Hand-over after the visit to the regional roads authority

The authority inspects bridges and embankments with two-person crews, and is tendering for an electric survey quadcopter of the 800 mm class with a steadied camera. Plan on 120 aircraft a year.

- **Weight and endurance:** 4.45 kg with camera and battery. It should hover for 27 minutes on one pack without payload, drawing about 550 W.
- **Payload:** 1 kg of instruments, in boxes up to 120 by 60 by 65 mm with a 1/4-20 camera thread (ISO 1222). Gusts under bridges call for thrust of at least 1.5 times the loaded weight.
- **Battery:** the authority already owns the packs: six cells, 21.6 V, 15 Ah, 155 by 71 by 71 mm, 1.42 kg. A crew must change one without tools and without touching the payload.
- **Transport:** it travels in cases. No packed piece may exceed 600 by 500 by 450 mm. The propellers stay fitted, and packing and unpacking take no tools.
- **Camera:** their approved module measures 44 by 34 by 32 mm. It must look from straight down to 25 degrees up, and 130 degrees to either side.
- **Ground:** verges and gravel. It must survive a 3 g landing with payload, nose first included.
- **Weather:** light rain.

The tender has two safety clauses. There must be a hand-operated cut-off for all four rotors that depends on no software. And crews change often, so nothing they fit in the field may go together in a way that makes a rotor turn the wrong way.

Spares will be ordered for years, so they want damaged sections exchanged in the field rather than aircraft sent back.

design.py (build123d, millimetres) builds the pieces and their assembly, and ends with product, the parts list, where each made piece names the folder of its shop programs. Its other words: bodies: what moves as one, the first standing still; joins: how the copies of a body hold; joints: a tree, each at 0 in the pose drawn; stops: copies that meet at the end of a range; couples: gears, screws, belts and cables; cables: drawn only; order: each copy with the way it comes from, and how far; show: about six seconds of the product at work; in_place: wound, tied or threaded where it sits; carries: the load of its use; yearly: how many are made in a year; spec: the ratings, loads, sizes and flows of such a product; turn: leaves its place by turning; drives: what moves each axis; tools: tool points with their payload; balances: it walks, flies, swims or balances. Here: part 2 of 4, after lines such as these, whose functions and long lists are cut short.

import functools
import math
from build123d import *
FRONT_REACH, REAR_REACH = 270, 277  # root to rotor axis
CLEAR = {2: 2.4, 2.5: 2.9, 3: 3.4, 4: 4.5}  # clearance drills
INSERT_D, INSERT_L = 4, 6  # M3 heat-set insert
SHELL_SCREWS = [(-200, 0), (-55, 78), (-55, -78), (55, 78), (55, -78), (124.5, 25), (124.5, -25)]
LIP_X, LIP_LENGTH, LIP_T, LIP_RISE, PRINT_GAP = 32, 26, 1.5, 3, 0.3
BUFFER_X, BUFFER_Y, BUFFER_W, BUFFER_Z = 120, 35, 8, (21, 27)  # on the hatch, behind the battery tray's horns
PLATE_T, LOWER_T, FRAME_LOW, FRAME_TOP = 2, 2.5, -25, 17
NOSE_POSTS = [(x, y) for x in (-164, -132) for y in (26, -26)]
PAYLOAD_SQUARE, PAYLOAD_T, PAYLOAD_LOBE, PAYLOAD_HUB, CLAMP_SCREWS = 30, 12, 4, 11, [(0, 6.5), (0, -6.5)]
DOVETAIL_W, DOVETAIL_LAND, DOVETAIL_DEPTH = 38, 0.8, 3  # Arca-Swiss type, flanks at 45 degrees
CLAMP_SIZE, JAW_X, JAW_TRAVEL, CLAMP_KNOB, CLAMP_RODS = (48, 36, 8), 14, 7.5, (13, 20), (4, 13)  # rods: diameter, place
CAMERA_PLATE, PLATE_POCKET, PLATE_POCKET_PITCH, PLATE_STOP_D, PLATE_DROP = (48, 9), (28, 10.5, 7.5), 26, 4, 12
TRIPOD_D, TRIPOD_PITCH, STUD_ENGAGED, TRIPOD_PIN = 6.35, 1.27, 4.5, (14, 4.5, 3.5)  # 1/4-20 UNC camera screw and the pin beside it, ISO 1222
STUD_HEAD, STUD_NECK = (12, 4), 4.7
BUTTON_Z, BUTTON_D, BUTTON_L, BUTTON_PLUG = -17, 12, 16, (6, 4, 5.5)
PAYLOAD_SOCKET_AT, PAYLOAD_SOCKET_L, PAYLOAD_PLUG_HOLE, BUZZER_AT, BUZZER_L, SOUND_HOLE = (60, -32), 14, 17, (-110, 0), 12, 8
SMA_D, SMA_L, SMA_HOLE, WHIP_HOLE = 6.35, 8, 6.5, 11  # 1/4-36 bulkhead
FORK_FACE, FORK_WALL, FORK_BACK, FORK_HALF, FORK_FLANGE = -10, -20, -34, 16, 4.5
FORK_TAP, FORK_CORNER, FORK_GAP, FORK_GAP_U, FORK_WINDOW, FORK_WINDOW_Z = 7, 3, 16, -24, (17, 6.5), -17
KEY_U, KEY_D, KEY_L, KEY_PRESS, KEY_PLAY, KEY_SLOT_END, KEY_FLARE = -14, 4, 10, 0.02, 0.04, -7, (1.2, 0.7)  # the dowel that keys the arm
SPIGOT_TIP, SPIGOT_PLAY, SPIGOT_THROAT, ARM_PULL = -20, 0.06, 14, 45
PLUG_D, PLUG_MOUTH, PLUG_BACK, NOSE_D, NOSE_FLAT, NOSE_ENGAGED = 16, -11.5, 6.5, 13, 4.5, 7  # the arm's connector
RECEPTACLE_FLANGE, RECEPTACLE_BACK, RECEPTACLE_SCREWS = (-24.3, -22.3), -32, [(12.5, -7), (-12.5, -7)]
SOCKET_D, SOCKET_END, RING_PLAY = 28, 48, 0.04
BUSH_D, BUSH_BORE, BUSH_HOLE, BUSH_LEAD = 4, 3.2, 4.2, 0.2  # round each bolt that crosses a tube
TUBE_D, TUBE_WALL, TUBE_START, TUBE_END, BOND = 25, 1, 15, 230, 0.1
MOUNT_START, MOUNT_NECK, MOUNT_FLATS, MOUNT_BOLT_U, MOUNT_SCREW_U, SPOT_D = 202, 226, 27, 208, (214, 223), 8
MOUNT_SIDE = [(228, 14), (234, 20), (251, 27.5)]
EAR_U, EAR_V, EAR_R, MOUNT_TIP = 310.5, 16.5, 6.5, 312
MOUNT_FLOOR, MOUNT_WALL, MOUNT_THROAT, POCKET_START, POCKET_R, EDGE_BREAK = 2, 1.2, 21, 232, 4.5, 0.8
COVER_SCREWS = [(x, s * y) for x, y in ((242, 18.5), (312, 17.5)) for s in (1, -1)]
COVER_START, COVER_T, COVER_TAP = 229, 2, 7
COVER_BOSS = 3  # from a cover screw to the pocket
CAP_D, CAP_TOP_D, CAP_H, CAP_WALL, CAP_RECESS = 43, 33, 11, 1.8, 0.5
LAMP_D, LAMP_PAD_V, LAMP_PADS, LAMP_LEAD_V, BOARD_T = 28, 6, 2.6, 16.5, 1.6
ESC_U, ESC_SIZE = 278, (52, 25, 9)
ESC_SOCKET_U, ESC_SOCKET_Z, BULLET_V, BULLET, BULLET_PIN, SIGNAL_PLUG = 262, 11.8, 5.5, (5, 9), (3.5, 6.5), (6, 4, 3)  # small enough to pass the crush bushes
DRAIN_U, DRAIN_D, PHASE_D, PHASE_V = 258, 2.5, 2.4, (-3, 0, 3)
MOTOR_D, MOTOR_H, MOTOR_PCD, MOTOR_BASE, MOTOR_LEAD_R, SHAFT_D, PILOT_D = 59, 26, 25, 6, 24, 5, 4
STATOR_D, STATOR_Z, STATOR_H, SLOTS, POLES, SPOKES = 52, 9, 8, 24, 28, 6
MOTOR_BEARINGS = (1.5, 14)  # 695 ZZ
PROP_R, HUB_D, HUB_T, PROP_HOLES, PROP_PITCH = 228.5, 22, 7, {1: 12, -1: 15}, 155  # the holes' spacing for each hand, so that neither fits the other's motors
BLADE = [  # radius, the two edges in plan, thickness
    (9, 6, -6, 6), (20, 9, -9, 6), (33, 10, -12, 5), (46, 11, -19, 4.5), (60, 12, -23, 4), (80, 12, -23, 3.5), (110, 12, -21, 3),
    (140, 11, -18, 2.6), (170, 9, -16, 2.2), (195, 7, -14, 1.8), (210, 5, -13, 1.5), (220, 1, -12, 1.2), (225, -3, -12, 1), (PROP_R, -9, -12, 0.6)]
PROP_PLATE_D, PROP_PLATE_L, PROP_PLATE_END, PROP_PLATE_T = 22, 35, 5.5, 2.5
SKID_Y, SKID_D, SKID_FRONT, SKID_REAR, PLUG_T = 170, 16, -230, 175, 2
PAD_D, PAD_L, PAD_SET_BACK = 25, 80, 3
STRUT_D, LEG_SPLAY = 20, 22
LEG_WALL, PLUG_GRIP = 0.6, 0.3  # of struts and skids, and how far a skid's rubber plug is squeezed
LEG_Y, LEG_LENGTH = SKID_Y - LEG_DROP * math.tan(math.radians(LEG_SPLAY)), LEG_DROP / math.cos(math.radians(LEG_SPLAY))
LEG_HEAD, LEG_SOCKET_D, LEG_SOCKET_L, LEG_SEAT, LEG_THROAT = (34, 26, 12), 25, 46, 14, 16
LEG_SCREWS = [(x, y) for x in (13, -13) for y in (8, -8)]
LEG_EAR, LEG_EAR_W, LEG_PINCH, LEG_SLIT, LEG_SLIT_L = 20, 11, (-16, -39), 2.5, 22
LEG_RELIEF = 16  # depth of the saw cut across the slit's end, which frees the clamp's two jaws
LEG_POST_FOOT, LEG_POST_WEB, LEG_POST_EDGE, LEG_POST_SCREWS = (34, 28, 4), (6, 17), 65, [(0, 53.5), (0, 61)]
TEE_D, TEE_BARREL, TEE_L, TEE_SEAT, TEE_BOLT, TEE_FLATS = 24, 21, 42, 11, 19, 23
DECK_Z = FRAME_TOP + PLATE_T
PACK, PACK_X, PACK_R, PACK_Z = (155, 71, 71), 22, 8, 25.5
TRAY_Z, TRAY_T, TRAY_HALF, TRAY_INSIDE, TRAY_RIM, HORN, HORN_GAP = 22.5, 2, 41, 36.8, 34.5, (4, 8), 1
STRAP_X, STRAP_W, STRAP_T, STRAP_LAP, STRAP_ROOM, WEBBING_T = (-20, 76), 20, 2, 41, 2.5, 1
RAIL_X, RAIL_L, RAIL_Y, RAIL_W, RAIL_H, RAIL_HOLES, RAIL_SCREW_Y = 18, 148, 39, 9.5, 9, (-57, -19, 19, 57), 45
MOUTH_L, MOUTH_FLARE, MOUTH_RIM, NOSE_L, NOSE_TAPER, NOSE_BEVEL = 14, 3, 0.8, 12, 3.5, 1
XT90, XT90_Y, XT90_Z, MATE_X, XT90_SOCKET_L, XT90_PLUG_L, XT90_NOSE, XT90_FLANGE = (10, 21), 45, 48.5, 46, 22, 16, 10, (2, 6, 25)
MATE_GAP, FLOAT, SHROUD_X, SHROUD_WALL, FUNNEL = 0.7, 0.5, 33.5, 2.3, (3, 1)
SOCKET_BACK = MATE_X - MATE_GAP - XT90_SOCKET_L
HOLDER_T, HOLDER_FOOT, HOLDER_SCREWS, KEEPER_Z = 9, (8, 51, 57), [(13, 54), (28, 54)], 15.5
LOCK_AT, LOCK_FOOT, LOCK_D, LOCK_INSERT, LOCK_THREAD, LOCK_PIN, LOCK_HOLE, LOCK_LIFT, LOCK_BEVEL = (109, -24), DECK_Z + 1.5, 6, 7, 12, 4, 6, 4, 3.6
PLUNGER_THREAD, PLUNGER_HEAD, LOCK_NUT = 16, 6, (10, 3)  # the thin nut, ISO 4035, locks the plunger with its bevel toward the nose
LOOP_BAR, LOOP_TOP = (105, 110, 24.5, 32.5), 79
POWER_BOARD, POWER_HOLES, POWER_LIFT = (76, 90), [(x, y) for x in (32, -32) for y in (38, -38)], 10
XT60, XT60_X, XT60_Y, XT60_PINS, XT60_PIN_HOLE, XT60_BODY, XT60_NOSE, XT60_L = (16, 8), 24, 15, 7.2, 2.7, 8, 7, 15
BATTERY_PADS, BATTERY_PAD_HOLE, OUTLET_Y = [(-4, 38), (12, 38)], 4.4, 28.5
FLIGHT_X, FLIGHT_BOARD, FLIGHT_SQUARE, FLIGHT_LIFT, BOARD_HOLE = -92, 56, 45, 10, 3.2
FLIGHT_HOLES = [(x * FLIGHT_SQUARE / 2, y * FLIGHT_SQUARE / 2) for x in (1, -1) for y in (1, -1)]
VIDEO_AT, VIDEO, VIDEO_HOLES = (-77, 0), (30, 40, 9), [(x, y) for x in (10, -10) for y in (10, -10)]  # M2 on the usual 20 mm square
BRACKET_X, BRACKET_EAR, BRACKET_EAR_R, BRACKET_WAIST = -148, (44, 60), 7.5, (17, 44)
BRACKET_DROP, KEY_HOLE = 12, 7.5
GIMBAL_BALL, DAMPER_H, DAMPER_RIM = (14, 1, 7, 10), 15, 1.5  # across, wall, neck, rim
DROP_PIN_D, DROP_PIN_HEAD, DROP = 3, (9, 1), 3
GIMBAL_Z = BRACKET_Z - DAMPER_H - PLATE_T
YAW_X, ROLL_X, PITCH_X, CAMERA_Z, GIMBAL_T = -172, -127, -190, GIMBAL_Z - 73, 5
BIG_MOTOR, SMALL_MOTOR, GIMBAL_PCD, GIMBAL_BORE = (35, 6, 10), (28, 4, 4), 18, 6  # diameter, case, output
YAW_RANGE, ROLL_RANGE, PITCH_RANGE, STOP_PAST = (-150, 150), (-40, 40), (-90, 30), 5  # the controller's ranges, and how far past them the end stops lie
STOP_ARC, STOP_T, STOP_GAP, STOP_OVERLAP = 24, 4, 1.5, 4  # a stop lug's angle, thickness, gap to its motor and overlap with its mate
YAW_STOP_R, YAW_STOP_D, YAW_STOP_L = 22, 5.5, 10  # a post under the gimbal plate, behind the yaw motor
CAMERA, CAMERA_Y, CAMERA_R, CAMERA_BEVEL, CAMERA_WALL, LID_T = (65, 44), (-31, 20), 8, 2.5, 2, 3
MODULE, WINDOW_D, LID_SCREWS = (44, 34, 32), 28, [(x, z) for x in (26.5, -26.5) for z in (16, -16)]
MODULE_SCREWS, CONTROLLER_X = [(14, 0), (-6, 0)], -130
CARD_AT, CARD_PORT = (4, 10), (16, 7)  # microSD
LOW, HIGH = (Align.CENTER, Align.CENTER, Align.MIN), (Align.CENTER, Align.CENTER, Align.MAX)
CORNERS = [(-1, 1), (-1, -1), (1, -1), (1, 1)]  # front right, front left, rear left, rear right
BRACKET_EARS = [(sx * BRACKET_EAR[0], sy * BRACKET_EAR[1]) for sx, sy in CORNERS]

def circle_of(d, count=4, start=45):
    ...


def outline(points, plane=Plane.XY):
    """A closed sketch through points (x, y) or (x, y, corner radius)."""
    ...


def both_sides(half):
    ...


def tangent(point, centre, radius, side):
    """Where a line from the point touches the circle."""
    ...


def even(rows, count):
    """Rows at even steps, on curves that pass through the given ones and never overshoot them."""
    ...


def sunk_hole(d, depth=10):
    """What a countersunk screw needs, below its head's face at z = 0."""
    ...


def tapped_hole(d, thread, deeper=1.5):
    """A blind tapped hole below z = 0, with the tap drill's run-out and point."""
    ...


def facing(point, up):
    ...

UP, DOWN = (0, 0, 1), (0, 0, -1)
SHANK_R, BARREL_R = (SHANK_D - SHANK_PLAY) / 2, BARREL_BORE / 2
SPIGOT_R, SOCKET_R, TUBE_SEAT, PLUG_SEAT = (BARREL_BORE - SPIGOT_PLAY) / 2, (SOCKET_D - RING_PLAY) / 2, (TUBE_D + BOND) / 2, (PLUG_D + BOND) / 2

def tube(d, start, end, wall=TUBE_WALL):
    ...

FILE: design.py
def mount_plan(start):
    """The outline of mount and cover, cut off square at start."""
    flank = tangent(MOUNT_SIDE[-1], (EAR_U, EAR_V), EAR_R, -1)
    with BuildSketch() as plan:
        add(outline(both_sides([(MOUNT_START, SOCKET_D / 2), (*MOUNT_SIDE[0], 4.5), (*MOUNT_SIDE[1], 8), (*MOUNT_SIDE[2], 10), flank, (MOUNT_TIP, EAR_V)])))
        with Locations((EAR_U, EAR_V), (EAR_U, -EAR_V)):
            Circle(EAR_R)
        fillet([v for v in plan.vertices() if abs(v.X - MOUNT_TIP) < 0.01 and abs(v.Y) < EAR_V - 1], POCKET_R)
        split(bisect_by=Plane.YZ.offset(start))
    return plan.sketch


def mount_pocket():
    """It follows the walls, steps in round the four cover screws and reaches out between the ears."""
    (wide_u, wide_v), (near_u, near_v), (far_u, far_v) = MOUNT_SIDE[-1], COVER_SCREWS[0], COVER_SCREWS[2]
    near, far = near_u + COVER_BOSS, far_u - COVER_BOSS
    return outline(both_sides([(POCKET_START, near_v - COVER_BOSS, POCKET_R), (near, near_v - COVER_BOSS, 1), (near, wide_v - MOUNT_WALL - 1.8, POCKET_R), (wide_u + 4, wide_v - MOUNT_WALL - 0.4, 10),
                               (far, EAR_V + EAR_R - MOUNT_WALL + 0.1, POCKET_R), (far, far_v - COVER_BOSS, POCKET_R), (MOUNT_TIP - MOUNT_WALL, EAR_V - EAR_R - MOUNT_WALL, POCKET_R)]))


FRONT_DRAIN_Z, REAR_DRAIN_Z = DRAIN_D / 2 + 0.6 - SOCKET_D / 2, SOCKET_D / 2 - MOUNT_FLOOR - DRAIN_D / 2  # at the low side of each pocket


def motor_mount(reach, drain_z):
    """The motor stands on +z; the pocket for its controller opens to -z."""
    half = SOCKET_D / 2
    with BuildPart() as mount:
        extrude(mount_plan(MOUNT_START), amount=half, both=True)
        chamfer(mount.faces().sort_by(Axis.Z)[-1].edges(), EDGE_BREAK)
        split(bisect_by=Plane.YZ.offset(MOUNT_NECK))
        with BuildSketch(Plane.YZ.offset(MOUNT_START)):
            Circle(half)
            Rectangle(MOUNT_FLATS, 2 * SOCKET_D, mode=Mode.INTERSECT)
        extrude(amount=MOUNT_NECK - MOUNT_START)
        extrude(Pos(0, 0, -half) * mount_pocket(), amount=SOCKET_D - MOUNT_FLOOR, mode=Mode.SUBTRACT)
        revolve(outline([(MOUNT_START, 0), (MOUNT_START, TUBE_SEAT + 0.4), (MOUNT_START + 0.4, TUBE_SEAT), (TUBE_END, TUBE_SEAT), (TUBE_END, MOUNT_THROAT / 2),
                         (POCKET_START + 1, MOUNT_THROAT / 2), (POCKET_START + 1, 0)]), Axis.X, mode=Mode.SUBTRACT)
        with Locations(*[facing((u, 0, s * MOUNT_FLATS / 2), (0, 0, s)) for u in MOUNT_SCREW_U for s in (1, -1)]):
            Cylinder(SPOT_D / 2, 2, align=LOW, mode=Mode.SUBTRACT)
        with Locations(facing((MOUNT_BOLT_U, 0, 0), (0, 1, 0)), *[(u, 0, 0) for u in MOUNT_SCREW_U]):
            Hole(BUSH_HOLE / 2)
        with Locations(*[(reach + x, y, 0) for x, y in circle_of(MOTOR_PCD)]):
            Hole(CLEAR[3] / 2)
        with Locations((reach, 0, 0), (reach + MOTOR_LEAD_R, 0, 0)):  # for the shaft's clip and for the phase leads
            Hole(5)
        with Locations(facing((DRAIN_U, 0, drain_z), (0, 1, 0))):  # a drain through each side
            Hole(DRAIN_D / 2)
        with Locations(*[facing((x, y, -half), DOWN) for x, y in COVER_SCREWS]):
            add(tapped_hole(2.5, COVER_TAP), mode=Mode.SUBTRACT)
    return mount.part


def make_front_mount():
    return motor_mount(FRONT_REACH, FRONT_DRAIN_Z)


def make_rear_mount():
    return motor_mount(REAR_REACH, REAR_DRAIN_Z)


def make_mount_cover():
    with BuildPart() as cover:
        extrude(mount_plan(COVER_START), amount=COVER_T)
        with Locations((REAR_REACH, 0, COVER_T)):
            Hole((CAP_D + 2 * BOND) / 2, CAP_RECESS)
        with Locations((REAR_REACH, LAMP_LEAD_V, COVER_T)):
            Hole(2)
        with Locations(*[(x, y, COVER_T) for x, y in COVER_SCREWS]):
            add(sunk_hole(2.5), mode=Mode.SUBTRACT)
    return cover.part


CAP_OUTSIDE = [(CAP_D / 2, 0), (CAP_D / 2, 3, 3), (CAP_TOP_D / 2, CAP_H, 3), (0, CAP_H)]
CAP_INSIDE = [(0, CAP_H - CAP_WALL), (CAP_TOP_D / 2 - 1, CAP_H - CAP_WALL, 1), (CAP_D / 2 - CAP_WALL, 2.5, 1), (CAP_D / 2 - CAP_WALL, 0)]


def make_lamp_cap():
    with BuildPart() as cap:
        revolve(outline(CAP_OUTSIDE + CAP_INSIDE, Plane.XZ), Axis.Z)
    return cap.part


def make_propeller_plate():
    reach = PROP_PLATE_L / 2 - PROP_PLATE_END
    a = math.acos((PROP_PLATE_D / 2 - PROP_PLATE_END) / reach)
    inner, outer = (PROP_PLATE_D / 2 * math.cos(a), PROP_PLATE_D / 2 * math.sin(a)), (reach + PROP_PLATE_END * math.cos(a), PROP_PLATE_END * math.sin(a))
    with BuildPart() as plate:
        with BuildSketch():
            add(outline(both_sides([(-outer[0], outer[1]), (-inner[0], inner[1]), inner, outer])))
            Circle(PROP_PLATE_D / 2)
            with GridLocations(2 * reach, 0, 2, 1):
                Circle(PROP_PLATE_END)
            near, far = PROP_HOLES.values()
            with GridLocations(0, (near + far) / 2, 1, 2):  # slots, so that one plate serves both hands
                SlotCenterToCenter((far - near) / 2, 3.2, rotation=90, mode=Mode.SUBTRACT)
        extrude(amount=PROP_PLATE_T)
    return plate.part


# ---------------------------------------------------------------- legs
def leg_socket_end():
    with BuildSketch() as end:
        Circle(LEG_SOCKET_D / 2)
        Rectangle(LEG_EAR_W, LEG_EAR, align=(Align.CENTER, Align.MAX))
        fillet([v for v in end.vertices() if -LEG_EAR + 1 < v.Y < -1], 4.5)
    return end.sketch


def make_leg_socket():
    """The strut comes in along -z; the face for the lower plate leans by the leg's splay."""
    seat = Rot(-LEG_SPLAY, 0, 0)
    with BuildPart() as socket:
        with BuildSketch(Plane.XY.offset(-LEG_HEAD[2])):
            RectangleRounded(*LEG_HEAD[:2], 3)
        extrude(amount=2 * LEG_HEAD[2])
        extrude(Pos(0, 0, -LEG_SOCKET_L) * leg_socket_end(), amount=LEG_SOCKET_L - LEG_HEAD[2])
        split(bisect_by=Plane(seat), keep=Keep.BOTTOM)
        with Locations(facing((0, 0, -LEG_SOCKET_L), DOWN)):
            CounterSinkHole((STRUT_D + 0.05) / 2, STRUT_D / 2 + 0.5, LEG_SOCKET_L - LEG_SEAT, 90)
        Hole(LEG_THROAT / 2)
        with BuildSketch(Plane.XZ):
            with Locations((0, -LEG_SOCKET_L)):
                Rectangle(LEG_SLIT, 2 * LEG_SLIT_L)
        extrude(amount=LEG_EAR, mode=Mode.SUBTRACT)
        with Locations((0, -LEG_EAR, LEG_SLIT_L - LEG_SOCKET_L)):
            Box(LEG_SOCKET_D, 2 * LEG_RELIEF, LEG_SLIT, align=HIGH, mode=Mode.SUBTRACT)
        with Locations(facing((0, *LEG_PINCH), (1, 0, 0))):
            Hole(CLEAR[3] / 2)
        with Locations(*[seat * Pos(x, y, 0) for x, y in LEG_SCREWS]):
            add(tapped_hole(3, 7), mode=Mode.SUBTRACT)
    return socket.part


def leg_post_plan(size):
    return Pos(0, LEG_POST_EDGE - size[1] / 2) * RectangleRounded(*size[:2], 2.5, mode=Mode.PRIVATE)


def make_leg_post():
    """Stands on the leg socket's four screws and ties it to the upper plate, so that the two plates take the leg's moment as a pull and a push."""
    height = FRAME_TOP - FRAME_LOW
    foot, web = leg_post_plan(LEG_POST_FOOT), leg_post_plan(LEG_POST_WEB)
    with BuildPart() as post:
        extrude(foot, amount=LEG_POST_FOOT[2])
        extrude(web, amount=height)
        with Locations(*[(x, LEG_Y + y, 0) for x, y in LEG_SCREWS]):
            Hole(CLEAR[3] / 2)
        with Locations(*[(x, y, height) for x, y in LEG_POST_SCREWS]):
            add(tapped_hole(3, FORK_TAP), mode=Mode.SUBTRACT)
    return post.part


def make_strut():
    with BuildPart() as strut:
        add(tube(STRUT_D, TEE_SEAT, round(LEG_LENGTH - LEG_SEAT, 1), LEG_WALL))
        with Locations(facing((TEE_BOLT, 0, 0), (0, 1, 0))):
            Hole(BUSH_HOLE / 2)
    return strut.part


def make_skid():
    return tube(SKID_D, SKID_FRONT + PLUG_T, SKID_REAR - PLUG_T, LEG_WALL)


def make_skid_sleeve():
    return tube(PAD_D, 0, PAD_L, (PAD_D - SKID_D - BOND) / 2)


def tee_side():
    """Seen along the skid: the barrel, and the flats of the strut's socket."""
    corner = (TEE_FLATS / 2, TEE_SEAT)
    x, y = tangent(corner, (0, 0), TEE_BARREL / 2, -1)
    with BuildSketch() as side:
        add(outline([(x, y), corner, (corner[0], TEE_L), (-corner[0], TEE_L), (-corner[0], TEE_SEAT), (-x, y)]))
        Circle(TEE_BARREL / 2)
    return side.sketch


def make_tee():
    """The skid is bonded in along x, the strut along z."""
    side = Plane.YZ * tee_side()
    with BuildPart() as tee:
        extrude(side, amount=TEE_D / 2, both=True)
        with BuildSketch(Plane.XY.offset(TEE_SEAT)):
            Rectangle(2 * TEE_D, 2 * TEE_D)
            Circle(TEE_D / 2, mode=Mode.SUBTRACT)
        extrude(amount=TEE_L, mode=Mode.SUBTRACT)
        with Locations(*[facing((s * TEE_D / 2, 0, 0), (s, 0, 0)) for s in (1, -1)]):
            CounterSinkHole((SKID_D + BOND) / 2, SKID_D / 2 + 0.45, TEE_D / 2, 90)
        with Locations((0, 0, TEE_L)):
            CounterSinkHole((STRUT_D + BOND) / 2, STRUT_D / 2 + 0.45, TEE_L - TEE_SEAT, 90)
        with Locations(facing((0, 0, TEE_BOLT), (0, 1, 0))):
            Hole(BUSH_HOLE / 2)
    return tee.part

# ---------------------------------------------------------------- battery bay
def make_battery_tray():
    front, rear, floor = PACK_X - PACK[0] / 2 - 0.5, PACK_X + PACK[0] / 2 + 0.5, TRAY_Z + TRAY_T
    nose, tail, stop, shelf = front - NOSE_L / 2, rear + 2, RAIL_X + RAIL_L / 2, DECK_Z + RAIL_H + 0.7
    back, outer, top = MATE_X + XT90_PLUG_L + 2, XT90_Y + XT90[0] / 2 + SHROUD_WALL, XT90_Z + XT90[1] / 2 + SHROUD_WALL
    with BuildPart() as tray:
        extrude(outline(both_sides([(nose, TRAY_HALF - NOSE_TAPER), (nose + NOSE_L, TRAY_HALF), (tail, TRAY_HALF)]), Plane.XY.offset(floor)), amount=-TRAY_T)
        chamfer(tray.faces().sort_by(Axis.Z)[0].edges().filter_by_position(Axis.X, nose, nose + NOSE_L), NOSE_BEVEL)
        with BuildSketch(Plane.XY.offset(floor)):
            with Locations((PACK_X, 0)):
                RectangleRounded(rear - front + 4, 2 * TRAY_INSIDE + 3.6, 2)
        extrude(amount=TRAY_RIM - floor)
        with Locations((stop, 0, floor)):  # the wings that stop it on the rails' ends
            Box(tail - stop, 2 * (RAIL_Y + RAIL_W), TRAY_RIM - floor, align=(Align.MIN, Align.CENTER, Align.MIN))
        with Locations((PACK_X, 0, floor)):
            Box(rear - front, 2 * TRAY_INSIDE, TRAY_RIM, align=LOW, mode=Mode.SUBTRACT)
        with Locations((SHROUD_X, TRAY_INSIDE, shelf)):  # the plug's pocket, braced back to the wing by a wall and a shelf
            Box(back - SHROUD_X, outer - TRAY_INSIDE, top - shelf, align=Align.MIN)
        extrude(outline([(back, shelf), (stop, shelf), (stop, TRAY_RIM), (stop - 6, TRAY_RIM), (back, top)], Plane.XZ.offset(-RAIL_Y)), amount=-2)
        extrude(outline([(back, TRAY_INSIDE), (stop, TRAY_INSIDE), (stop, RAIL_Y + RAIL_W), (back, outer)], Plane.XY.offset(shelf)), amount=2.5)
        with Locations((SHROUD_X, XT90_Y, XT90_Z)):
            for length, play in ((MATE_X - SHROUD_X, 0.4), (back - 2 - SHROUD_X, 0.2), (back - SHROUD_X, -2)):
                Box(length, XT90[0] + play, XT90[1] + play, align=(Align.MIN, Align.CENTER, Align.CENTER), mode=Mode.SUBTRACT)
        for x, play in ((SHROUD_X, 0.4 + 2 * FUNNEL[1]), (SHROUD_X + FUNNEL[0], 0.4)):  # the funnel, which centres the socket before the contacts meet
            with BuildSketch(Plane.YZ.offset(x)), Locations((XT90_Y, XT90_Z)):
                Rectangle(XT90[0] + play, XT90[1] + play)
        loft(mode=Mode.SUBTRACT)
        with BuildSketch(Plane.XY.offset(TRAY_Z)):
            with Locations(*[(x, s * (PACK[1] / 2 + STRAP_T / 2 + 0.2)) for x in STRAP_X for s in (1, -1)]):
                Rectangle(STRAP_W + 1, STRAP_T + 1)
            with Locations((PACK_X, 0)), GridLocations(48, 0, 3, 1):
                RectangleRounded(36, 44, 8)
        extrude(amount=TRAY_T, mode=Mode.SUBTRACT)
        with Locations(*[(x, 0, floor) for x in STRAP_X]):  # the straps pass through gaps in the rim
            Box(STRAP_W + 1, 2 * RAIL_Y, TRAY_RIM, align=LOW, mode=Mode.SUBTRACT)
        with Locations(*[(tail, s * BUFFER_Y, TRAY_Z) for s in (1, -1)]):  # the horns: the hatch does not shut until the tray is home, and then holds it there
            Box(BUFFER_X - HORN_GAP - tail, *HORN, align=(Align.MIN, Align.CENTER, Align.MIN))
        with BuildSketch(Plane.XY.offset(LOOP_BAR[2])), Locations((tail, 0)):  # the bar for the pull loop
            Rectangle(LOOP_BAR[1] - tail, STRAP_W + 9, align=(Align.MIN, Align.CENTER))
            Rectangle(LOOP_BAR[0] - tail, STRAP_W + 1, align=(Align.MIN, Align.CENTER), mode=Mode.SUBTRACT)
        extrude(amount=LOOP_BAR[3] - LOOP_BAR[2])
        with BuildSketch(Plane.XY.offset(LOCK_FOOT)), Locations(LOCK_AT):  # the boss for the plunger, whose pin drops into a wide hole of the upper plate
            with Locations((-1, 0)):
                RectangleRounded(2 * LOCK_INSERT + 1, 2 * LOCK_INSERT, 3)
            Circle(LOCK_INSERT / 2, mode=Mode.SUBTRACT)
        extrude(amount=LOCK_THREAD)
    return tray.part


RAIL_SLOT = (TRAY_HALF + PRINT_GAP, TRAY_Z - DECK_Z, TRAY_Z + TRAY_T + PRINT_GAP - DECK_Z)  # its floor's y, its lower and upper flank


def make_tray_rail():
    """One length with a mouth at each end, so that it serves either side; the mouth opens sideways and upward, and ramps down to the deck."""
    (depth, low, high), end = RAIL_SLOT, RAIL_L / 2
    flared = lambda inner, outer: [(-end, outer), (MOUTH_L - end, inner), (end - MOUTH_L, inner), (end, outer)]
    with BuildPart() as groove:
        extrude(outline([*flared(depth, depth + MOUTH_FLARE), (end, 0), (-end, 0)]), amount=RAIL_H)
        extrude(outline([*flared(low, MOUTH_RIM), *flared(high, RAIL_H - MOUTH_RIM)[::-1]], Plane.XZ), amount=2 * RAIL_Y, both=True, mode=Mode.INTERSECT)
    with BuildPart() as rail:
        with Locations((0, RAIL_Y, 0)):
            Box(RAIL_L, RAIL_W, RAIL_H, align=(Align.CENTER, Align.MIN, Align.MIN))
        add(groove.part, mode=Mode.SUBTRACT)
        extrude(outline([*flared(RAIL_Y, RAIL_Y + MOUTH_FLARE), (end, 0), (-end, 0)], Plane.XY.offset(high)), amount=RAIL_H, mode=Mode.SUBTRACT)
        with Locations(*[(x, RAIL_SCREW_Y, 0) for x in RAIL_HOLES]):
            Hole(1.15)
    return rail.part


def make_socket_holder():
    """The socket goes in from the front with its leads on, and floats; its two lugs lie between recesses and washers. The side toward the pack is open, to leave the straps room."""
    toe, inner, outer = HOLDER_FOOT
    top, over_rail, beside = XT90_Z + KEEPER_Z + 4, DECK_Z + RAIL_H + PRINT_GAP, PACK[1] / 2 + STRAP_T + STRAP_ROOM
    with BuildPart() as holder:
        extrude(outline([(inner, DECK_Z), (outer, DECK_Z), (outer, top - 8), (inner, top), (beside, top), (beside, over_rail), (inner, over_rail)], Plane.YZ.offset(SOCKET_BACK)), amount=HOLDER_T)
        extrude(outline([(toe, DECK_Z), (SOCKET_BACK, DECK_Z), (SOCKET_BACK, XT90_Z), (toe, DECK_Z + 10)], Plane.XZ.offset(-inner)), amount=inner - outer)
        with Locations((SOCKET_BACK, XT90_Y, XT90_Z)):
            for length, width, height in ((HOLDER_T, *XT90), (XT90_FLANGE[0] + PRINT_GAP, *XT90_FLANGE[1:])):
                Box(length, width + 2 * FLOAT, height + 2 * FLOAT, align=(Align.MIN, Align.CENTER, Align.CENTER), mode=Mode.SUBTRACT)
        with Locations(*[facing((SOCKET_BACK, XT90_Y, XT90_Z + s * KEEPER_Z), (1, 0, 0)) for s in (1, -1)]):
            Hole(1.15)
        with Locations(*[(x, y, DECK_Z) for x, y in HOLDER_SCREWS]):
            Cylinder(1.15, 9, align=LOW, mode=Mode.SUBTRACT)
    return holder.part


# ---------------------------------------------------------------- gimbal
def bracket_plan():
    """Four ears for the damping balls on open webs."""
    (ex, ey), (wx, wy), r = BRACKET_EAR, BRACKET_WAIST, BRACKET_EAR_R
    tx, ty = tangent(BRACKET_WAIST, BRACKET_EAR, r, -1)
    with BuildSketch() as plan:
        add(outline(both_sides([(-ex - r, ey), (-tx, ty), (-wx, wy, 8), (wx, wy, 8), (tx, ty), (ex + r, ey)])))
        with Locations(*BRACKET_EARS):
            Circle(r)
            Circle(GIMBAL_BALL[2] / 2, mode=Mode.SUBTRACT)
        with Locations((SHELL_SCREWS[0][0] - BRACKET_X, 0)):  # a key reaches the shell's nose screw here, past the camera turned 135 degrees
            Circle(KEY_HOLE / 2, mode=Mode.SUBTRACT)
        for sx, sy in CORNERS:
            with Locations((sx * (ex + 1.5), sy * (ey - 21))):
                SlotOverall(28, 5.5, rotation=90, mode=Mode.SUBTRACT)
            add(outline([(sx * x, sy * y, 1.6) for x, y in ((ex - 7, ey - 2), (ex - 23, ey - 17), (ex - 5, ey - 20))]), mode=Mode.SUBTRACT)
    return plan.sketch


def make_nose_bracket():
    with BuildPart() as bracket:
        with BuildSketch():
            add(bracket_plan())
            with Locations(*[(x - BRACKET_X, y) for x, y in NOSE_POSTS]):
                Circle(CLEAR[3] / 2, mode=Mode.SUBTRACT)
            RectangleRounded(76, 32, 8, mode=Mode.SUBTRACT)
        extrude(amount=PLATE_T)
    return bracket.part


def make_gimbal_plate():
    with BuildPart() as plate:
        with BuildSketch():
            add(bracket_plan())
            with Locations(*[(x - BRACKET_X, y) for x, y in NOSE_POSTS]):  # for a key to the bracket's screws
                Circle(KEY_HOLE / 2, mode=Mode.SUBTRACT)
            with Locations((YAW_X - BRACKET_X, 0)):
                Circle(GIMBAL_BORE / 2 + 1, mode=Mode.SUBTRACT)
                with Locations(*circle_of(GIMBAL_PCD)):
                    Circle(CLEAR[2.5] / 2, mode=Mode.SUBTRACT)
                with Locations((YAW_STOP_R, 0)):
                    Circle(CLEAR[3] / 2, mode=Mode.SUBTRACT)
        extrude(amount=PLATE_T)
    return plate.part


YAW_ARM_Z, ROLL_ARM_X = GIMBAL_Z - sum(BIG_MOTOR[1:]), ROLL_X - sum(BIG_MOTOR[1:])
PITCH_ARM_Y, PITCH_ARM_T = CAMERA_Y[1] + sum(SMALL_MOTOR[1:]), 3.5


def motor_seat(place, d):
    """The holes for a gimbal motor's four screws and for the leads through its shaft."""
    with BuildPart() as holes:
        with Locations(place):
            Cylinder(GIMBAL_BORE / 2, 12)
            with Locations(*circle_of(GIMBAL_PCD)):
                Cylinder(CLEAR[d] / 2, 12)
    return holes.part


def stop_lugs(seat, motor, foot, angles, arc=STOP_ARC):
    """End stops that keep a hand from winding up the leads: lugs beside a motor, each on a foot that grows out of the motor's seat."""
    root, inner, height = motor[0] / 2 - 1, motor[0] / 2 + STOP_GAP, (sum(motor[1:]) + STOP_OVERLAP) / 2
    profile = [(root, -foot), (inner + STOP_T, -foot), (inner + STOP_T, height), (inner, height), (inner, 0), (root, 0)]
    with BuildPart() as lugs:
        for angle in angles:
            revolve(outline(profile, Plane.XZ.rotated((0, 0, angle - arc / 2))), Axis.Z, arc)
    return [seat * lug for lug in lugs.solids()]


def stop_angles(limits):
    """Where two lugs stand, so that a third swings through the range between them."""
    return [side * ((limits[1] - limits[0]) / 2 + STOP_PAST + STOP_ARC) for side in (1, -1)]


def make_yaw_arm():
    back, low, radius = ROLL_X + GIMBAL_T, YAW_ARM_Z - GIMBAL_T, BIG_MOTOR[0] / 2
    with BuildPart() as arm:
        extrude(outline([(YAW_X, YAW_ARM_Z), (back, YAW_ARM_Z, 20), (back, CAMERA_Z), (ROLL_X, CAMERA_Z), (ROLL_X, low, 15), (YAW_X, low)], Plane.XZ), amount=11, both=True)
        with Locations((YAW_X, 0, YAW_ARM_Z)):
            Cylinder(radius, GIMBAL_T, align=HIGH)
        with Locations(facing((ROLL_X, 0, CAMERA_Z), (1, 0, 0))):
            Cylinder(radius, GIMBAL_T, align=LOW)
        for side in (1, -1):  # ribs beside the lead
            rib = [(YAW_X + 14, low), (ROLL_X, low, 15), (ROLL_X, CAMERA_Z + 20), (ROLL_X - 5, CAMERA_Z + 25), (ROLL_X - 5, low - 5, 10), (YAW_X + 19, low - 5)]
            extrude(outline(rib, Plane.XZ.offset(side * 9.5)), amount=1.5, both=True)
        post = math.degrees(math.asin(YAW_STOP_D / 2 / YAW_STOP_R))
        add(stop_lugs(Pos(YAW_X, 0, YAW_ARM_Z), BIG_MOTOR, GIMBAL_T, [180], 2 * (180 - YAW_RANGE[1] - STOP_PAST - post)))
        add(stop_lugs(Plane((ROLL_X, 0, CAMERA_Z), DOWN, (-1, 0, 0)), BIG_MOTOR, GIMBAL_T, stop_angles(ROLL_RANGE)))
        add([motor_seat(Pos(YAW_X, 0, low), 2.5), motor_seat(facing((back, 0, CAMERA_Z), (1, 0, 0)), 2.5)], mode=Mode.SUBTRACT)
        with Locations(facing((back, 0, CAMERA_Z + 24), (1, 0, 0))):
            Box(14, 6, 14, mode=Mode.SUBTRACT)
    return arm.part


def make_roll_arm():
    front, outer = ROLL_ARM_X - GIMBAL_T, PITCH_ARM_Y + PITCH_ARM_T
    with BuildPart() as arm:
        plan = [(ROLL_ARM_X, 0), (ROLL_ARM_X, outer, 10), (PITCH_X, outer), (PITCH_X, PITCH_ARM_Y), (PITCH_X + 18, PITCH_ARM_Y), (PITCH_X + 24, PITCH_ARM_Y - 3), (front, PITCH_ARM_Y - 3, 4), (front, 0)]
        extrude(outline(plan, Plane.XY.offset(CAMERA_Z)), amount=11, both=True)
        with Locations(facing((ROLL_ARM_X, 0, CAMERA_Z), (1, 0, 0))):
            Cylinder(BIG_MOTOR[0] / 2, GIMBAL_T, align=HIGH)
        with Locations(facing((PITCH_X, PITCH_ARM_Y, CAMERA_Z), (0, 1, 0))):
            Cylinder(SMALL_MOTOR[0] / 2, PITCH_ARM_T, align=LOW)
        add(stop_lugs(Plane((ROLL_ARM_X, 0, CAMERA_Z), DOWN, (1, 0, 0)), BIG_MOTOR, GIMBAL_T, [0]))
        add(stop_lugs(Plane((PITCH_X, PITCH_ARM_Y, CAMERA_Z), (1, 0, 0), (0, -1, 0)), SMALL_MOTOR, PITCH_ARM_T, stop_angles(PITCH_RANGE)))
        add([motor_seat(facing((front, 0, CAMERA_Z), (1, 0, 0)), 2.5), motor_seat(facing((PITCH_X, outer, CAMERA_Z), (0, 1, 0)), 2)], mode=Mode.SUBTRACT)
        with Locations(*[facing((PITCH_X + x, outer, CAMERA_Z + z), (0, 1, 0)) for x, z in circle_of(GIMBAL_PCD)]):
            add(sunk_hole(2, 4), mode=Mode.SUBTRACT)
        with Locations((PITCH_X + 27, outer, CAMERA_Z)):  # the lead's way
            Box(20, 16, 5, mode=Mode.SUBTRACT)
    return arm.part


def camera_body():
    """Around the pitch axis, which runs along z; the lens looks to -x."""
    with BuildPart() as body:
        with BuildSketch(Plane.XY.offset(CAMERA_Y[0])):
            RectangleRounded(*CAMERA, CAMERA_R)
        extrude(amount=CAMERA_Y[1] - CAMERA_Y[0])
        chamfer([e for f in body.faces().filter_by(Axis.Z) for e in f.edges()], CAMERA_BEVEL)
    return body.part


LENS_Y = sum(CAMERA_Y) / 2


def make_camera_housing():
    rim = CAMERA_Y[0] + LID_T
    with BuildPart() as housing:
        add(camera_body())
        split(bisect_by=Plane.XY.offset(rim))
        with BuildSketch(Plane.XY.offset(rim)):
            RectangleRounded(CAMERA[0] - 2 * CAMERA_WALL, CAMERA[1] - 2 * CAMERA_WALL, CAMERA_R - CAMERA_WALL)
            with Locations(*[(x * 1.1, y * 1.1) for x, y in LID_SCREWS]):
                RectangleRounded(11, 9, 2.5, mode=Mode.SUBTRACT)
        extrude(amount=CAMERA_Y[1] - rim - LID_T, mode=Mode.SUBTRACT)
        with Locations(*[(x, y, rim) for x, y in LID_SCREWS]):
            Cylinder(INSERT_D / 2 - 0.5, 6, align=LOW, mode=Mode.SUBTRACT)
        with Locations(facing((-CAMERA[0] / 2, 0, LENS_Y), (-1, 0, 0))):
            Hole(WINDOW_D / 2 + BOND, 1)
            Hole(WINDOW_D / 2 - 1.5, CAMERA_WALL + 1)
        add(stop_lugs(Pos(0, 0, CAMERA_Y[1]), SMALL_MOTOR, CAMERA_WALL, [-sum(PITCH_RANGE) / 2]))
        add(motor_seat(Pos(0, 0, CAMERA_Y[1]), 2), mode=Mode.SUBTRACT)
    return housing.part


def make_camera_lid():
    with BuildPart() as lid:
        add(camera_body())
        split(bisect_by=Plane.XY.offset(CAMERA_Y[0] + LID_T), keep=Keep.BOTTOM)
        with Locations(*[(x, y, CAMERA_Y[0] + LID_T) for x, y in MODULE_SCREWS]):
            Cylinder(4, LENS_Y - MODULE[2] / 2 - CAMERA_Y[0] - LID_T, align=LOW)
        with Locations(*[facing((x, y, CAMERA_Y[0]), DOWN) for x, y in LID_SCREWS + MODULE_SCREWS]):
            add(sunk_hole(2, 12), mode=Mode.SUBTRACT)
        with BuildSketch(Plane.XY.offset(CAMERA_Y[0])), Locations(CARD_AT):  # the port for the memory card
            RectangleRounded(*CARD_PORT, 2)
        extrude(amount=LID_T, mode=Mode.SUBTRACT)
    return lid.part


# ---------------------------------------------------------------- circuit boards
XT60_PLACES = [(sx * XT60_X, sy * XT60_Y) for sx, sy in CORNERS]


def bare_board(size, holes):
    with BuildPart() as board:
        with BuildSketch():
            RectangleRounded(*size, 4)
            with Locations(*holes):
                Circle(BOARD_HOLE / 2, mode=Mode.SUBTRACT)
        extrude(amount=BOARD_T)
    return board.part


def make_power_board():
    with BuildPart() as board:
        add(bare_board(POWER_BOARD, POWER_HOLES))
        with Locations(*BATTERY_PADS):
            Hole(BATTERY_PAD_HOLE / 2)
        with Locations(*XT60_PLACES), GridLocations(0, XT60_PINS, 1, 2):
            Hole(XT60_PIN_HOLE / 2)
    return board.part


def make_flight_board():
    return bare_board((FLIGHT_BOARD, FLIGHT_BOARD), FLIGHT_HOLES)


def make_lamp_board():
    with BuildPart() as board:
        Cylinder(LAMP_D / 2, BOARD_T, align=LOW)
    return board.part


# ---------------------------------------------------------------- bought units
def make_motor_base():
    with BuildPart() as base:
        Cylinder(18, MOTOR_BASE, align=LOW)
        Cylinder(8, MOTOR_BEARINGS[1] + 4, align=LOW)
        Hole(5.5)
        for z in MOTOR_BEARINGS:
            with Locations((0, 0, z)):
                Cylinder(6.5, 4, align=LOW, mode=Mode.SUBTRACT)
        with Locations(*circle_of(MOTOR_PCD)):
            Hole(1.5)
    return base.part


def make_motor_stator():
    with BuildPart() as stator:
        with BuildSketch(Plane.XY.offset(STATOR_Z)):
            Circle(STATOR_D / 2)
            Circle(8, mode=Mode.SUBTRACT)
            with PolarLocations(STATOR_D / 2, SLOTS, start_angle=180 / SLOTS):
                Rectangle(20, 1.2, mode=Mode.SUBTRACT)
        extrude(amount=STATOR_H)
        with PolarLocations(19.5, SLOTS), Locations((0, 0, STATOR_Z + STATOR_H / 2)):  # the coils
            Box(9, 3, STATOR_H + 4)
    return stator.part


def make_motor_bearing():
    with BuildPart() as bearing:
        Cylinder(6.5, 4, align=LOW)
        Hole(SHAFT_D / 2 + 0.01)
    return bearing.part


def make_motor_bell(hand):
    rim, top, foot = MOTOR_D / 2, MOTOR_H - 3, MOTOR_BEARINGS[1] + 4
    with BuildPart() as bell:
        revolve(outline([(0, 0.2), (SHAFT_D / 2, 0.2), (SHAFT_D / 2, foot), (3.5, foot), (3.5, foot + 1.5), (HUB_D / 2, foot + 1.5), (HUB_D / 2, top - 2.5), (rim - 1.5, top - 2.5),
                         (rim - 1.5, 7), (rim, 7), (rim, top - 1), (rim - 1, top), (HUB_D / 2, top), (HUB_D / 2, MOTOR_H), (PILOT_D / 2, MOTOR_H), (PILOT_D / 2, MOTOR_H + 3.5),
                         (PILOT_D / 2 - 0.5, MOTOR_H + 4), (0, MOTOR_H + 4)], Plane.XZ), Axis.Z)
        with BuildSketch(Plane.XY.offset(top)):
            Circle(rim - 2.2)
            Circle(HUB_D / 2 + 2, mode=Mode.SUBTRACT)
            with PolarLocations(0, SPOKES):
                Polygon((0, -1), (rim, -3.5), (rim, 3.5), (0, 1), align=None, mode=Mode.SUBTRACT)
        extrude(amount=-2.5, mode=Mode.SUBTRACT)
        with Locations(*[(0, s * PROP_HOLES[hand] / 2, MOTOR_H) for s in (1, -1)]):
            Hole(1.5, 7)
        with Locations((0, 0, MOTOR_BEARINGS[0])):  # the retaining clip under the lower bearing
            Cylinder(4, 0.7, align=HIGH)
    return bell.part


def make_motor_magnets():
    with BuildPart() as ring:
        with BuildSketch(Plane.XY.offset(STATOR_Z)):
            Circle(MOTOR_D / 2 - 1.5)
            Circle(STATOR_D / 2 + 0.3, mode=Mode.SUBTRACT)
            with PolarLocations(STATOR_D / 2, POLES):
                Rectangle(3.2, 1, mode=Mode.SUBTRACT)
        extrude(amount=STATOR_H)
    return ring.part


def blade_section(r, a, b, thick, hand):
    """A cambered aerofoil at its pitch angle; hand 1 leads with the edge a and turns anticlockwise from above."""
    lead, trail = (a, b) if hand > 0 else (b, a)
    grown = min(max((r - 12) / 40, 0), 1)
    rise = abs(a - b) * PROP_PITCH / (2 * math.pi * max(r, 55)) * grown
    point = lambda t, side: Vector(r, lead + (trail - lead) * t, rise * (0.45 - t) + 0.16 * abs(a - b) * t * (1 - t) * grown + side * thick * (1.3 * math.sqrt(t) * (1 - t) * 0.85 + 0.06))
    stations = (0, 0.04, 0.15, 0.35, 0.6, 0.8, 1)
    upper, lower = ([point(t, side) for t in stations] for side in (1, -1))
    curve = lambda points: Edge.make_spline(points, parameters=[math.sqrt(t) for t in stations])
    return Wire([curve(upper), Edge.make_line(upper[-1], lower[-1]), curve(lower), Edge.make_line(lower[0], upper[0])])


def make_propeller(hand):
    """18 x 6.1 inch, along y; z = 0 is the hub's middle."""
    blade = Solid.make_loft([blade_section(*row, hand) for row in even(BLADE, 30)])
    with BuildPart() as propeller:
        Cylinder(HUB_D / 2, HUB_T)
        with PolarLocations(0, 2, start_angle=90):
            add(blade)
        Hole(PILOT_D / 2 + 0.03)
        with GridLocations(0, PROP_HOLES[hand], 1, 2):
            Hole(1.6)
    return propeller.part


def make_case(size, radius=2):
    """The outside of a bought module, standing on z = 0."""
    with BuildPart() as case:
        with BuildSketch():
            RectangleRounded(*size[:2], radius)
        extrude(amount=size[2])
        chamfer(case.faces().sort_by(Axis.Z)[-1].edges(), 0.8)
    return case.part


def make_speed_controller():
    with BuildPart() as controller:
        add(make_case(ESC_SIZE))
        with Locations((ESC_SOCKET_U - ESC_U, 0, ESC_SIZE[2])):  # the sockets for supply and signal
            Box(8, 2 * BULLET_V + BULLET[0] + 1, 2 * (ESC_SOCKET_Z - ESC_SIZE[2]), align=(Align.MIN, Align.CENTER, Align.MIN))
        with Locations(facing((ESC_SOCKET_U - ESC_U, BULLET_V, ESC_SOCKET_Z), (-1, 0, 0))):  # plus is a pin and minus a hole, so that the leads cannot be swapped
            Cylinder(BULLET_PIN[0] / 2, BULLET_PIN[1], align=LOW)
        with Locations(facing((ESC_SOCKET_U - ESC_U, -BULLET_V, ESC_SOCKET_Z), (-1, 0, 0))):
            Hole(BULLET_PIN[0] / 2, BULLET_PIN[1] + 0.5)
        with Locations((ESC_SOCKET_U - ESC_U, 0, ESC_SOCKET_Z)):
            Box(*SIGNAL_PLUG, mode=Mode.SUBTRACT)
    return controller.part


def make_bullet_plug():
    r, tip = BULLET_PIN[0] / 2 + 0.02, -BULLET_PIN[1]
    return make_round((0, tip), (r, tip), (r, 0), (BULLET[0] / 2, 0), (BULLET[0] / 2, BULLET[1]), (0, BULLET[1]))


def make_bullet_socket():
    r, floor = BULLET_PIN[0] / 2 - 0.02, BULLET_PIN[1] + 0.5
    return make_round((0, floor), (r, floor), (r, 0), (BULLET[0] / 2, 0), (BULLET[0] / 2, BULLET[1]), (0, BULLET[1]))


def make_signal_plug(size):
    with BuildPart() as plug:
        Box(size[0], size[1] + 0.04, size[2] + 0.04)
    return plug.part


def coded_nose(code, play, u):
    """The arm connector's section: its flat lies on one side for anticlockwise arms and on the other for clockwise ones, so that a wrong arm stops short of the sleeve's thread."""
    with BuildSketch(Plane.YZ.offset(u)) as nose:
        Circle(NOSE_D / 2 + play)
        with Locations((code * (NOSE_FLAT + play + NOSE_D / 2), 0)):
            Rectangle(NOSE_D, NOSE_D, mode=Mode.SUBTRACT)
    return nose.sketch


def make_arm_plug(code):
    """Lies deep in the spigot, out of harm's way; its rib follows the key slot."""
    with BuildPart() as plug:
        with Locations(facing((PLUG_MOUTH, 0, 0), (1, 0, 0))):
            Cylinder(PLUG_D / 2, PLUG_BACK - PLUG_MOUTH, align=LOW)
        with Locations((PLUG_MOUTH, 0, 0)):
            Box(KEY_SLOT_END - PLUG_MOUTH, KEY_D - 0.1, SPIGOT_R - 0.5, align=(Align.MIN, Align.CENTER, Align.MIN))
        extrude(coded_nose(code, 0.03, PLUG_MOUTH), amount=NOSE_ENGAGED + 0.3, mode=Mode.SUBTRACT)
        with Locations(facing((PLUG_MOUTH, 0, 0), (1, 0, 0))):
            Cone(NOSE_D / 2 + 0.6, NOSE_D / 2 - 0.2, 0.8, align=LOW, mode=Mode.SUBTRACT)
    return plug.part


def make_arm_receptacle(code):
    """Centred by the barrel's end and screwed to the fork; the live contacts lie inside its nose."""
    (back, front), (v, z) = RECEPTACLE_FLANGE, RECEPTACLE_SCREWS[0]
    with BuildPart() as receptacle:
        with BuildSketch(Plane.YZ.offset(back)):
            Circle(BARREL_R + 1)
            with Locations((0, z)):
                SlotCenterToCenter(2 * v, 6)
        extrude(amount=front - back)
        with Locations(facing((front, 0, 0), (1, 0, 0))):
            Cylinder(BARREL_R - 0.05, SPIGOT_TIP - 0.4 - front, align=LOW)
            Cylinder(SPIGOT_THROAT / 2, front - RECEPTACLE_BACK, align=HIGH)
        extrude(coded_nose(code, 0, front), amount=PLUG_MOUTH + NOSE_ENGAGED - front)
        with Locations(*[facing((front, *at), (1, 0, 0)) for at in RECEPTACLE_SCREWS]):
            Cylinder(2.8, FORK_WALL - front, align=LOW)
            Hole(1.6)
    return receptacle.part


def clamp_lip(side, inner):
    """The section of one side of the quick-release clamp, from x = inner outward; z = 0 is the plate's seat."""
    flank, outer = DOVETAIL_W / 2 + DOVETAIL_LAND, CLAMP_SIZE[0] / 2
    points = [(inner, 0), (flank - 0.5, 0), (flank - 0.5, -0.5), (flank - 0.5 - DOVETAIL_DEPTH, -0.5 - DOVETAIL_DEPTH), (flank - 0.5 - DOVETAIL_DEPTH, -1 - DOVETAIL_DEPTH),
              (outer, -1 - DOVETAIL_DEPTH, 1.5), (outer, CLAMP_SIZE[2]), (inner, CLAMP_SIZE[2])]
    return outline([(side * p[0], *p[1:]) for p in points], Plane.XZ)


CLAMP_ROD_ENDS = [facing((JAW_X, s * CLAMP_RODS[1], CLAMP_SIZE[2] / 2), (1, 0, 0)) for s in (1, -1)]


def make_payload_clamp():
    with BuildPart() as clamp:
        extrude(clamp_lip(-1, 1 - JAW_X), amount=CLAMP_SIZE[1] / 2, both=True)
        with Locations(*CLAMP_ROD_ENDS):
            Hole(CLAMP_RODS[0] / 2 + 0.03, 2 * JAW_TRAVEL + 1)
        with Locations(*[facing((x, y, 0), DOWN) for x, y in CLAMP_SCREWS]):
            add(sunk_hole(4), mode=Mode.SUBTRACT)
    return clamp.part


def make_clamp_jaw():
    """With its guide rods and the knob of its screw."""
    with BuildPart() as jaw:
        extrude(clamp_lip(1, JAW_X), amount=CLAMP_SIZE[1] / 2, both=True)
        with Locations(*CLAMP_ROD_ENDS):
            Cylinder(CLAMP_RODS[0] / 2, 2 * JAW_TRAVEL, align=HIGH)
        with Locations(facing((CLAMP_SIZE[0] / 2, 0, CLAMP_SIZE[2] / 2), (1, 0, 0))):
            add(make_round((0, 0), (4, 0), (4, 4), (CLAMP_KNOB[0] / 2, 7), (CLAMP_KNOB[0] / 2, CLAMP_KNOB[1], 1.5), (0, CLAMP_KNOB[1])))
    return jaw.part


def make_payload_plate():
    """Screwed to the payload on the bench; z = 0 is its seat in the clamp."""
    (length, thick), half, neck = CAMERA_PLATE, DOVETAIL_W / 2, DOVETAIL_W / 2 - DOVETAIL_DEPTH
    side = [(half, 0), (half, -DOVETAIL_LAND), (neck, -DOVETAIL_LAND - DOVETAIL_DEPTH), (neck, -thick / 2), (half, -thick / 2), (half, -thick)]
    with BuildPart() as plate:
        extrude(outline([*side, *[(-x, z) for x, z in reversed(side)]], Plane.XZ), amount=length / 2, both=True)
        CounterBoreHole(STUD_NECK / 2 + 0.1, STUD_HEAD[0] / 2 + 0.5, STUD_HEAD[1] + 0.5)
        with BuildSketch(), GridLocations(0, PLATE_POCKET_PITCH, 1, 2):
            RectangleRounded(*PLATE_POCKET[:2], 3)
        extrude(amount=-PLATE_POCKET[2], mode=Mode.SUBTRACT)
        with GridLocations(0, CLAMP_SIZE[1] + PLATE_STOP_D + 2, 1, 2):  # the stops, which keep it from sliding out of a slack clamp
            Cylinder(PLATE_STOP_D / 2, 2.5, align=LOW)
        with Locations((-TRIPOD_PIN[0], 0, -thick)):  # the sprung pin, which keeps the payload from turning
            Cylinder(TRIPOD_PIN[1] / 2, TRIPOD_PIN[2], align=HIGH)
    return plate.part


STUD_TIP = -CAMERA_PLATE[1] - STUD_ENGAGED


def make_payload_stud():
    """The plate's captive camera screw, turned with a coin."""
    r, neck, head, seat = TRIPOD_D / 2, STUD_NECK / 2, STUD_HEAD[0] / 2, -STUD_HEAD[1] - 0.5
    with BuildPart() as stud:
        add(make_round((0, STUD_TIP), (r - 0.7, STUD_TIP), (r, STUD_TIP + 0.7), (r, -CAMERA_PLATE[1]), (neck, -CAMERA_PLATE[1]), (neck, seat), (head, seat), (head, -0.5), (0, -0.5)))
        Box(STUD_HEAD[0], 2, STUD_HEAD[1], mode=Mode.SUBTRACT)
    return stud.part


def make_video_transmitter():
    with BuildPart() as transmitter:
        add(make_case(VIDEO))
        with Locations(*VIDEO_HOLES):
            Hole(CLEAR[2] / 2)
    return transmitter.part

def make_antenna(length):
    return make_round((0, -SMA_L), (SMA_D / 2, -SMA_L), (SMA_D / 2, 0), (4.5, 0), (4.5, 22), (3.5, 26), (2.8, length, 2), (0, length))


def make_battery():
    with BuildPart() as pack:
        with BuildSketch(Plane.YZ):
            RectangleRounded(*PACK[1:], PACK_R)
        extrude(amount=PACK[0] / 2, both=True)
        fillet([e for f in pack.faces().filter_by(Axis.X) for e in f.edges()], 2)
    return pack.part


def make_battery_pad():
    with BuildPart() as pad:
        Box(PACK[0] - 10, PACK[1] - 2 * PACK_R, PACK_Z - TRAY_Z - TRAY_T, align=LOW)
    return pad.part


def make_strap():
    low, top, half = TRAY_Z, PACK_Z + PACK[2], PACK[1] / 2
    loop = lambda t: outline([(-half - t, low - t, 0.2 + t), (half + t, low - t, 0.2 + t), (half + t, top + t, PACK_R + t), (-half - t, top + t, PACK_R + t)], Plane.YZ)
    with BuildPart() as strap:
        extrude(loop(STRAP_T), amount=STRAP_W / 2, both=True)
        extrude(loop(0), amount=STRAP_W / 2, both=True, mode=Mode.SUBTRACT)
        with Locations((0, -half - STRAP_T, PACK_Z + PACK[2] / 2)):  # the closure, on the pack's free left flank
            Box(STRAP_W, STRAP_T, STRAP_LAP, align=(Align.CENTER, Align.MAX, Align.CENTER))
    return strap.part


def make_pull_loop():
    """An eye sewn round the tray's bar, and above it the loop for a finger."""
    front, rear, low, high = LOOP_BAR
    loop = lambda t, start, end: outline([(front - t, start - t, 0.1 + t), (rear + t, start - t, 0.1 + t), (rear + t, end + t, 0.1 + t), (front - t, end + t, 0.1 + t)], Plane.XZ)
    with BuildPart() as webbing:
        extrude(loop(WEBBING_T, low, LOOP_TOP), amount=STRAP_W / 2, both=True)
        for start, end in ((low, high), (high + 2 * WEBBING_T, LOOP_TOP)):
            extrude(loop(0, start, end), amount=STRAP_W / 2, both=True, mode=Mode.SUBTRACT)
    return webbing.part


def make_plunger_body():
    with BuildPart() as body:
        Cylinder(LOCK_D / 2, PLUNGER_THREAD, align=LOW)
        with BuildSketch(Plane.XY.offset(PLUNGER_THREAD)):
            RegularPolygon(4, 6, major_radius=False)
        extrude(amount=PLUNGER_HEAD)
        Hole(LOCK_PIN / 2)
    return body.part


def make_plunger_pin():
    """Bevelled toward the nose, so that it rides over the sill and the deck's edge and drops into its hole unaided; its square back holds the tray."""
    r, seat, tip = LOCK_PIN / 2 - 0.02, PLUNGER_THREAD + PLUNGER_HEAD, -LOCK_LIFT
    with BuildPart() as pin:
        add(make_round((0, tip), (r, tip), (r, seat), (4, seat), (4, seat + 6), (6, seat + 9), (6, seat + 13, 1.5), (0, seat + 13)))
        extrude(outline([(LOCK_BEVEL - r + 1, tip - 1), (-r - 0.2, tip + LOCK_BEVEL + 0.2), (-r - 0.2, tip - 1)], Plane.XZ), amount=LOCK_PIN, both=True, mode=Mode.SUBTRACT)
    return pin.part


def keyed(size, inset=0):
    """The section of an XT connector: two corners are cut off, so that it mates one way only."""
    w, h, cut = size[0] / 2 - inset, size[1] / 2 - inset, min(size) / 4
    return [(-w, -h), (w, -h), (w, h - cut), (w - cut, h), (cut - w, h), (-w, h - cut)] if h > w else [(-w, -h), (w - cut, -h), (w, cut - h), (w, h - cut), (w - cut, h), (-w, h)]


def make_xt_socket(size, length, depth):
    """Its mouth is at x = 0 and looks to +x."""
    with BuildPart() as socket:
        with Locations((-length / 2, 0, 0)):
            Box(length, *size)
        extrude(outline(keyed(size, 0.9), Plane.YZ), amount=-depth, mode=Mode.SUBTRACT)
    return socket.part


def make_battery_socket():
    with BuildPart() as socket:
        add(make_xt_socket(XT90, XT90_SOCKET_L, XT90_NOSE))
        with Locations((-XT90_SOCKET_L, 0, 0)):
            Box(*XT90_FLANGE, align=(Align.MIN, Align.CENTER, Align.CENTER))
    return socket.part


def make_xt_plug(size, length, depth, play):
    with BuildPart() as plug:
        with Locations((length / 2, 0, 0)):
            Box(length, *size)
        extrude(outline(keyed(size, 0.9 + play), Plane.YZ), amount=0.3 - depth)
    return plug.part


def make_gimbal_motor(size, part, d):
    """The case (part 1) stands on z = 0, the output (part 2) on the case."""
    start = size[1] if part == 2 else 0
    with BuildPart() as motor:
        with Locations((0, 0, start)):
            Cylinder(size[0] / 2, size[part], align=LOW)
        chamfer(motor.edges().filter_by(GeomType.CIRCLE), 0.4)
        Hole(GIMBAL_BORE / 2)
        with Locations(*[(x, y, 0) if part == 1 else (x, y, sum(size[1:])) for x, y in circle_of(GIMBAL_PCD)]):
            Cylinder(d / 2, 2 * (min(size[part], 6) - 0.3), mode=Mode.SUBTRACT)
    return motor.part


def make_camera_module():
    with BuildPart() as module:
        with Locations((1, 0, LENS_Y)):
            Box(*MODULE)
        with Locations(facing((0, 0, LENS_Y), (-1, 0, 0))):
            Cylinder(WINDOW_D / 2 - 3, CAMERA[0] / 2 - CAMERA_WALL - 0.5, align=LOW)
        with Locations(*[(x, y, LENS_Y - MODULE[2] / 2) for x, y in MODULE_SCREWS]):
            Cylinder(1, 4, align=LOW, mode=Mode.SUBTRACT)
        with Locations((*CARD_AT, CAMERA_Y[0] + LID_T + 0.5)):  # the card's holder
            Box(14, 4, LENS_Y - CAMERA_Y[0] - LID_T, align=LOW)
            Box(11.2, 1.2, 12, align=LOW, mode=Mode.SUBTRACT)
    return module.part


def make_round(*profile):
    """A bought piece that is round about z, from its half section (radius, z)."""
    with BuildPart() as piece:
        revolve(outline(profile, Plane.XZ), Axis.Z)
    return piece.part


def make_ring(bore, outside, low, high):
    return make_round((bore / 2, low), (outside / 2, low), (outside / 2, high), (bore / 2, high))


def make_grommet(bore, hole, outside, wall, lip):
    """For a wall from z = 0 up."""
    a, b, c = bore / 2, hole / 2, outside / 2
    return make_round((a, -lip), (c, -lip), (c, 0), (b, 0), (b, wall), (c, wall), (c, wall + lip), (a, wall + lip))


def make_slot_grommet(slot):
    with BuildPart() as grommet:
        for grow, low, high in ((3, -1, 0), (0, 0, PLATE_T), (3, PLATE_T, PLATE_T + 1)):
            with BuildSketch(Plane.XY.offset(low)):
                SlotOverall(slot[0] + grow, slot[1] + grow)
                SlotOverall(slot[0] - 2, slot[1] - 2, mode=Mode.SUBTRACT)
            extrude(amount=high - low)
    return grommet.part


def make_motor_grommet():
    """Shut but for a tight hole round each phase lead."""
    with BuildPart() as grommet:
        add(make_grommet(0, 10, 11.6, MOUNT_FLOOR, 1))
        with Locations(*[(0, y, 0) for y in PHASE_V]):
            Hole(PHASE_D / 2)
    return grommet.part


def make_damping_ball(size, height, lower, upper, bores):
    """A hollow ball between two plates of these thicknesses, buttoned into each by a neck and a rim; z = 0 is the lower plate's top."""
    (across, wall, neck, rim), top = size, height + upper
    r, n, middle = across / 2, neck / 2, height / 2
    with BuildPart() as ball:
        with BuildSketch(Plane.XZ):
            with BuildLine():
                Polyline((rim / 2, 0), (n, 0), (n, -lower), (rim / 2, -lower), (n, -lower - DAMPER_RIM), (bores[0] / 2, -lower - DAMPER_RIM), (bores[0] / 2, wall), (rim / 2 - wall, wall))
                ThreePointArc((rim / 2 - wall, wall), (r - wall, middle), (rim / 2 - wall, height - wall))
                Polyline((rim / 2 - wall, height - wall), (bores[1] / 2, height - wall), (bores[1] / 2, top + DAMPER_RIM), (n, top + DAMPER_RIM), (rim / 2, top), (n, top), (n, height), (rim / 2, height))
                ThreePointArc((rim / 2, height), (r, middle), (rim / 2, 0))
            make_face()
        revolve(axis=Axis.Z)
    return ball.part


DROP_PIN_TOP, DROP_CATCH = DAMPER_H + PLATE_T + DAMPER_RIM, -PLATE_T - DAMPER_RIM - DROP


def make_drop_pin():
    """Hangs in the ball's upper neck and passes the lower one free; its washer catches the gimbal if the ball tears."""
    r, head, tip = DROP_PIN_D / 2, DROP_PIN_HEAD[0] / 2, DROP_CATCH - 3
    return make_round((0, tip), (r - 0.5, tip), (r, tip + 1), (r, DROP_PIN_TOP), (head, DROP_PIN_TOP), (head, DROP_PIN_TOP + DROP_PIN_HEAD[1]), (0, DROP_PIN_TOP + DROP_PIN_HEAD[1]))


def make_card_cover():
    with BuildPart() as cover:
        with BuildSketch():
            RectangleRounded(CARD_PORT[0] + 0.2, CARD_PORT[1] + 0.2, 2.1)
        extrude(amount=LID_T)
        with Locations((CARD_PORT[0] / 2, 0, 0)):  # for a fingernail
            Box(4, 4, 2, mode=Mode.SUBTRACT)
    return cover.part


def make_hexagon_spacer(length):
    with BuildPart() as spacer:
        with BuildSketch():
            RegularPolygon(2.75, 6, major_radius=False)
        extrude(amount=length)
        Cylinder(1.5, 8, align=HIGH)
        with Locations((0, 0, length)):
            Hole(1.5, 8)
    return spacer.part


def make_arming_button():
    with BuildPart() as button:
        add(make_round((0, -BUTTON_L), (BUTTON_D / 2, -BUTTON_L), (BUTTON_D / 2, 0), (8, 0), (8, 1), (7, 2), (4.5, 2), (4.5, 3.5, 1), (0, 3.5)))
        with Locations((0, 0, -BUTTON_L)):  # the socket for its lead
            Box(*BUTTON_PLUG[::-1], mode=Mode.SUBTRACT)
    return button.part


def make_payload_socket():
    return make_round((0, -PAYLOAD_SOCKET_L), (BUTTON_D / 2, -PAYLOAD_SOCKET_L), (BUTTON_D / 2, 0), (7.5, 0), (7.5, 2), (6, 2), (6, 7), (4.5, 7), (4.5, 0), (0, 0))
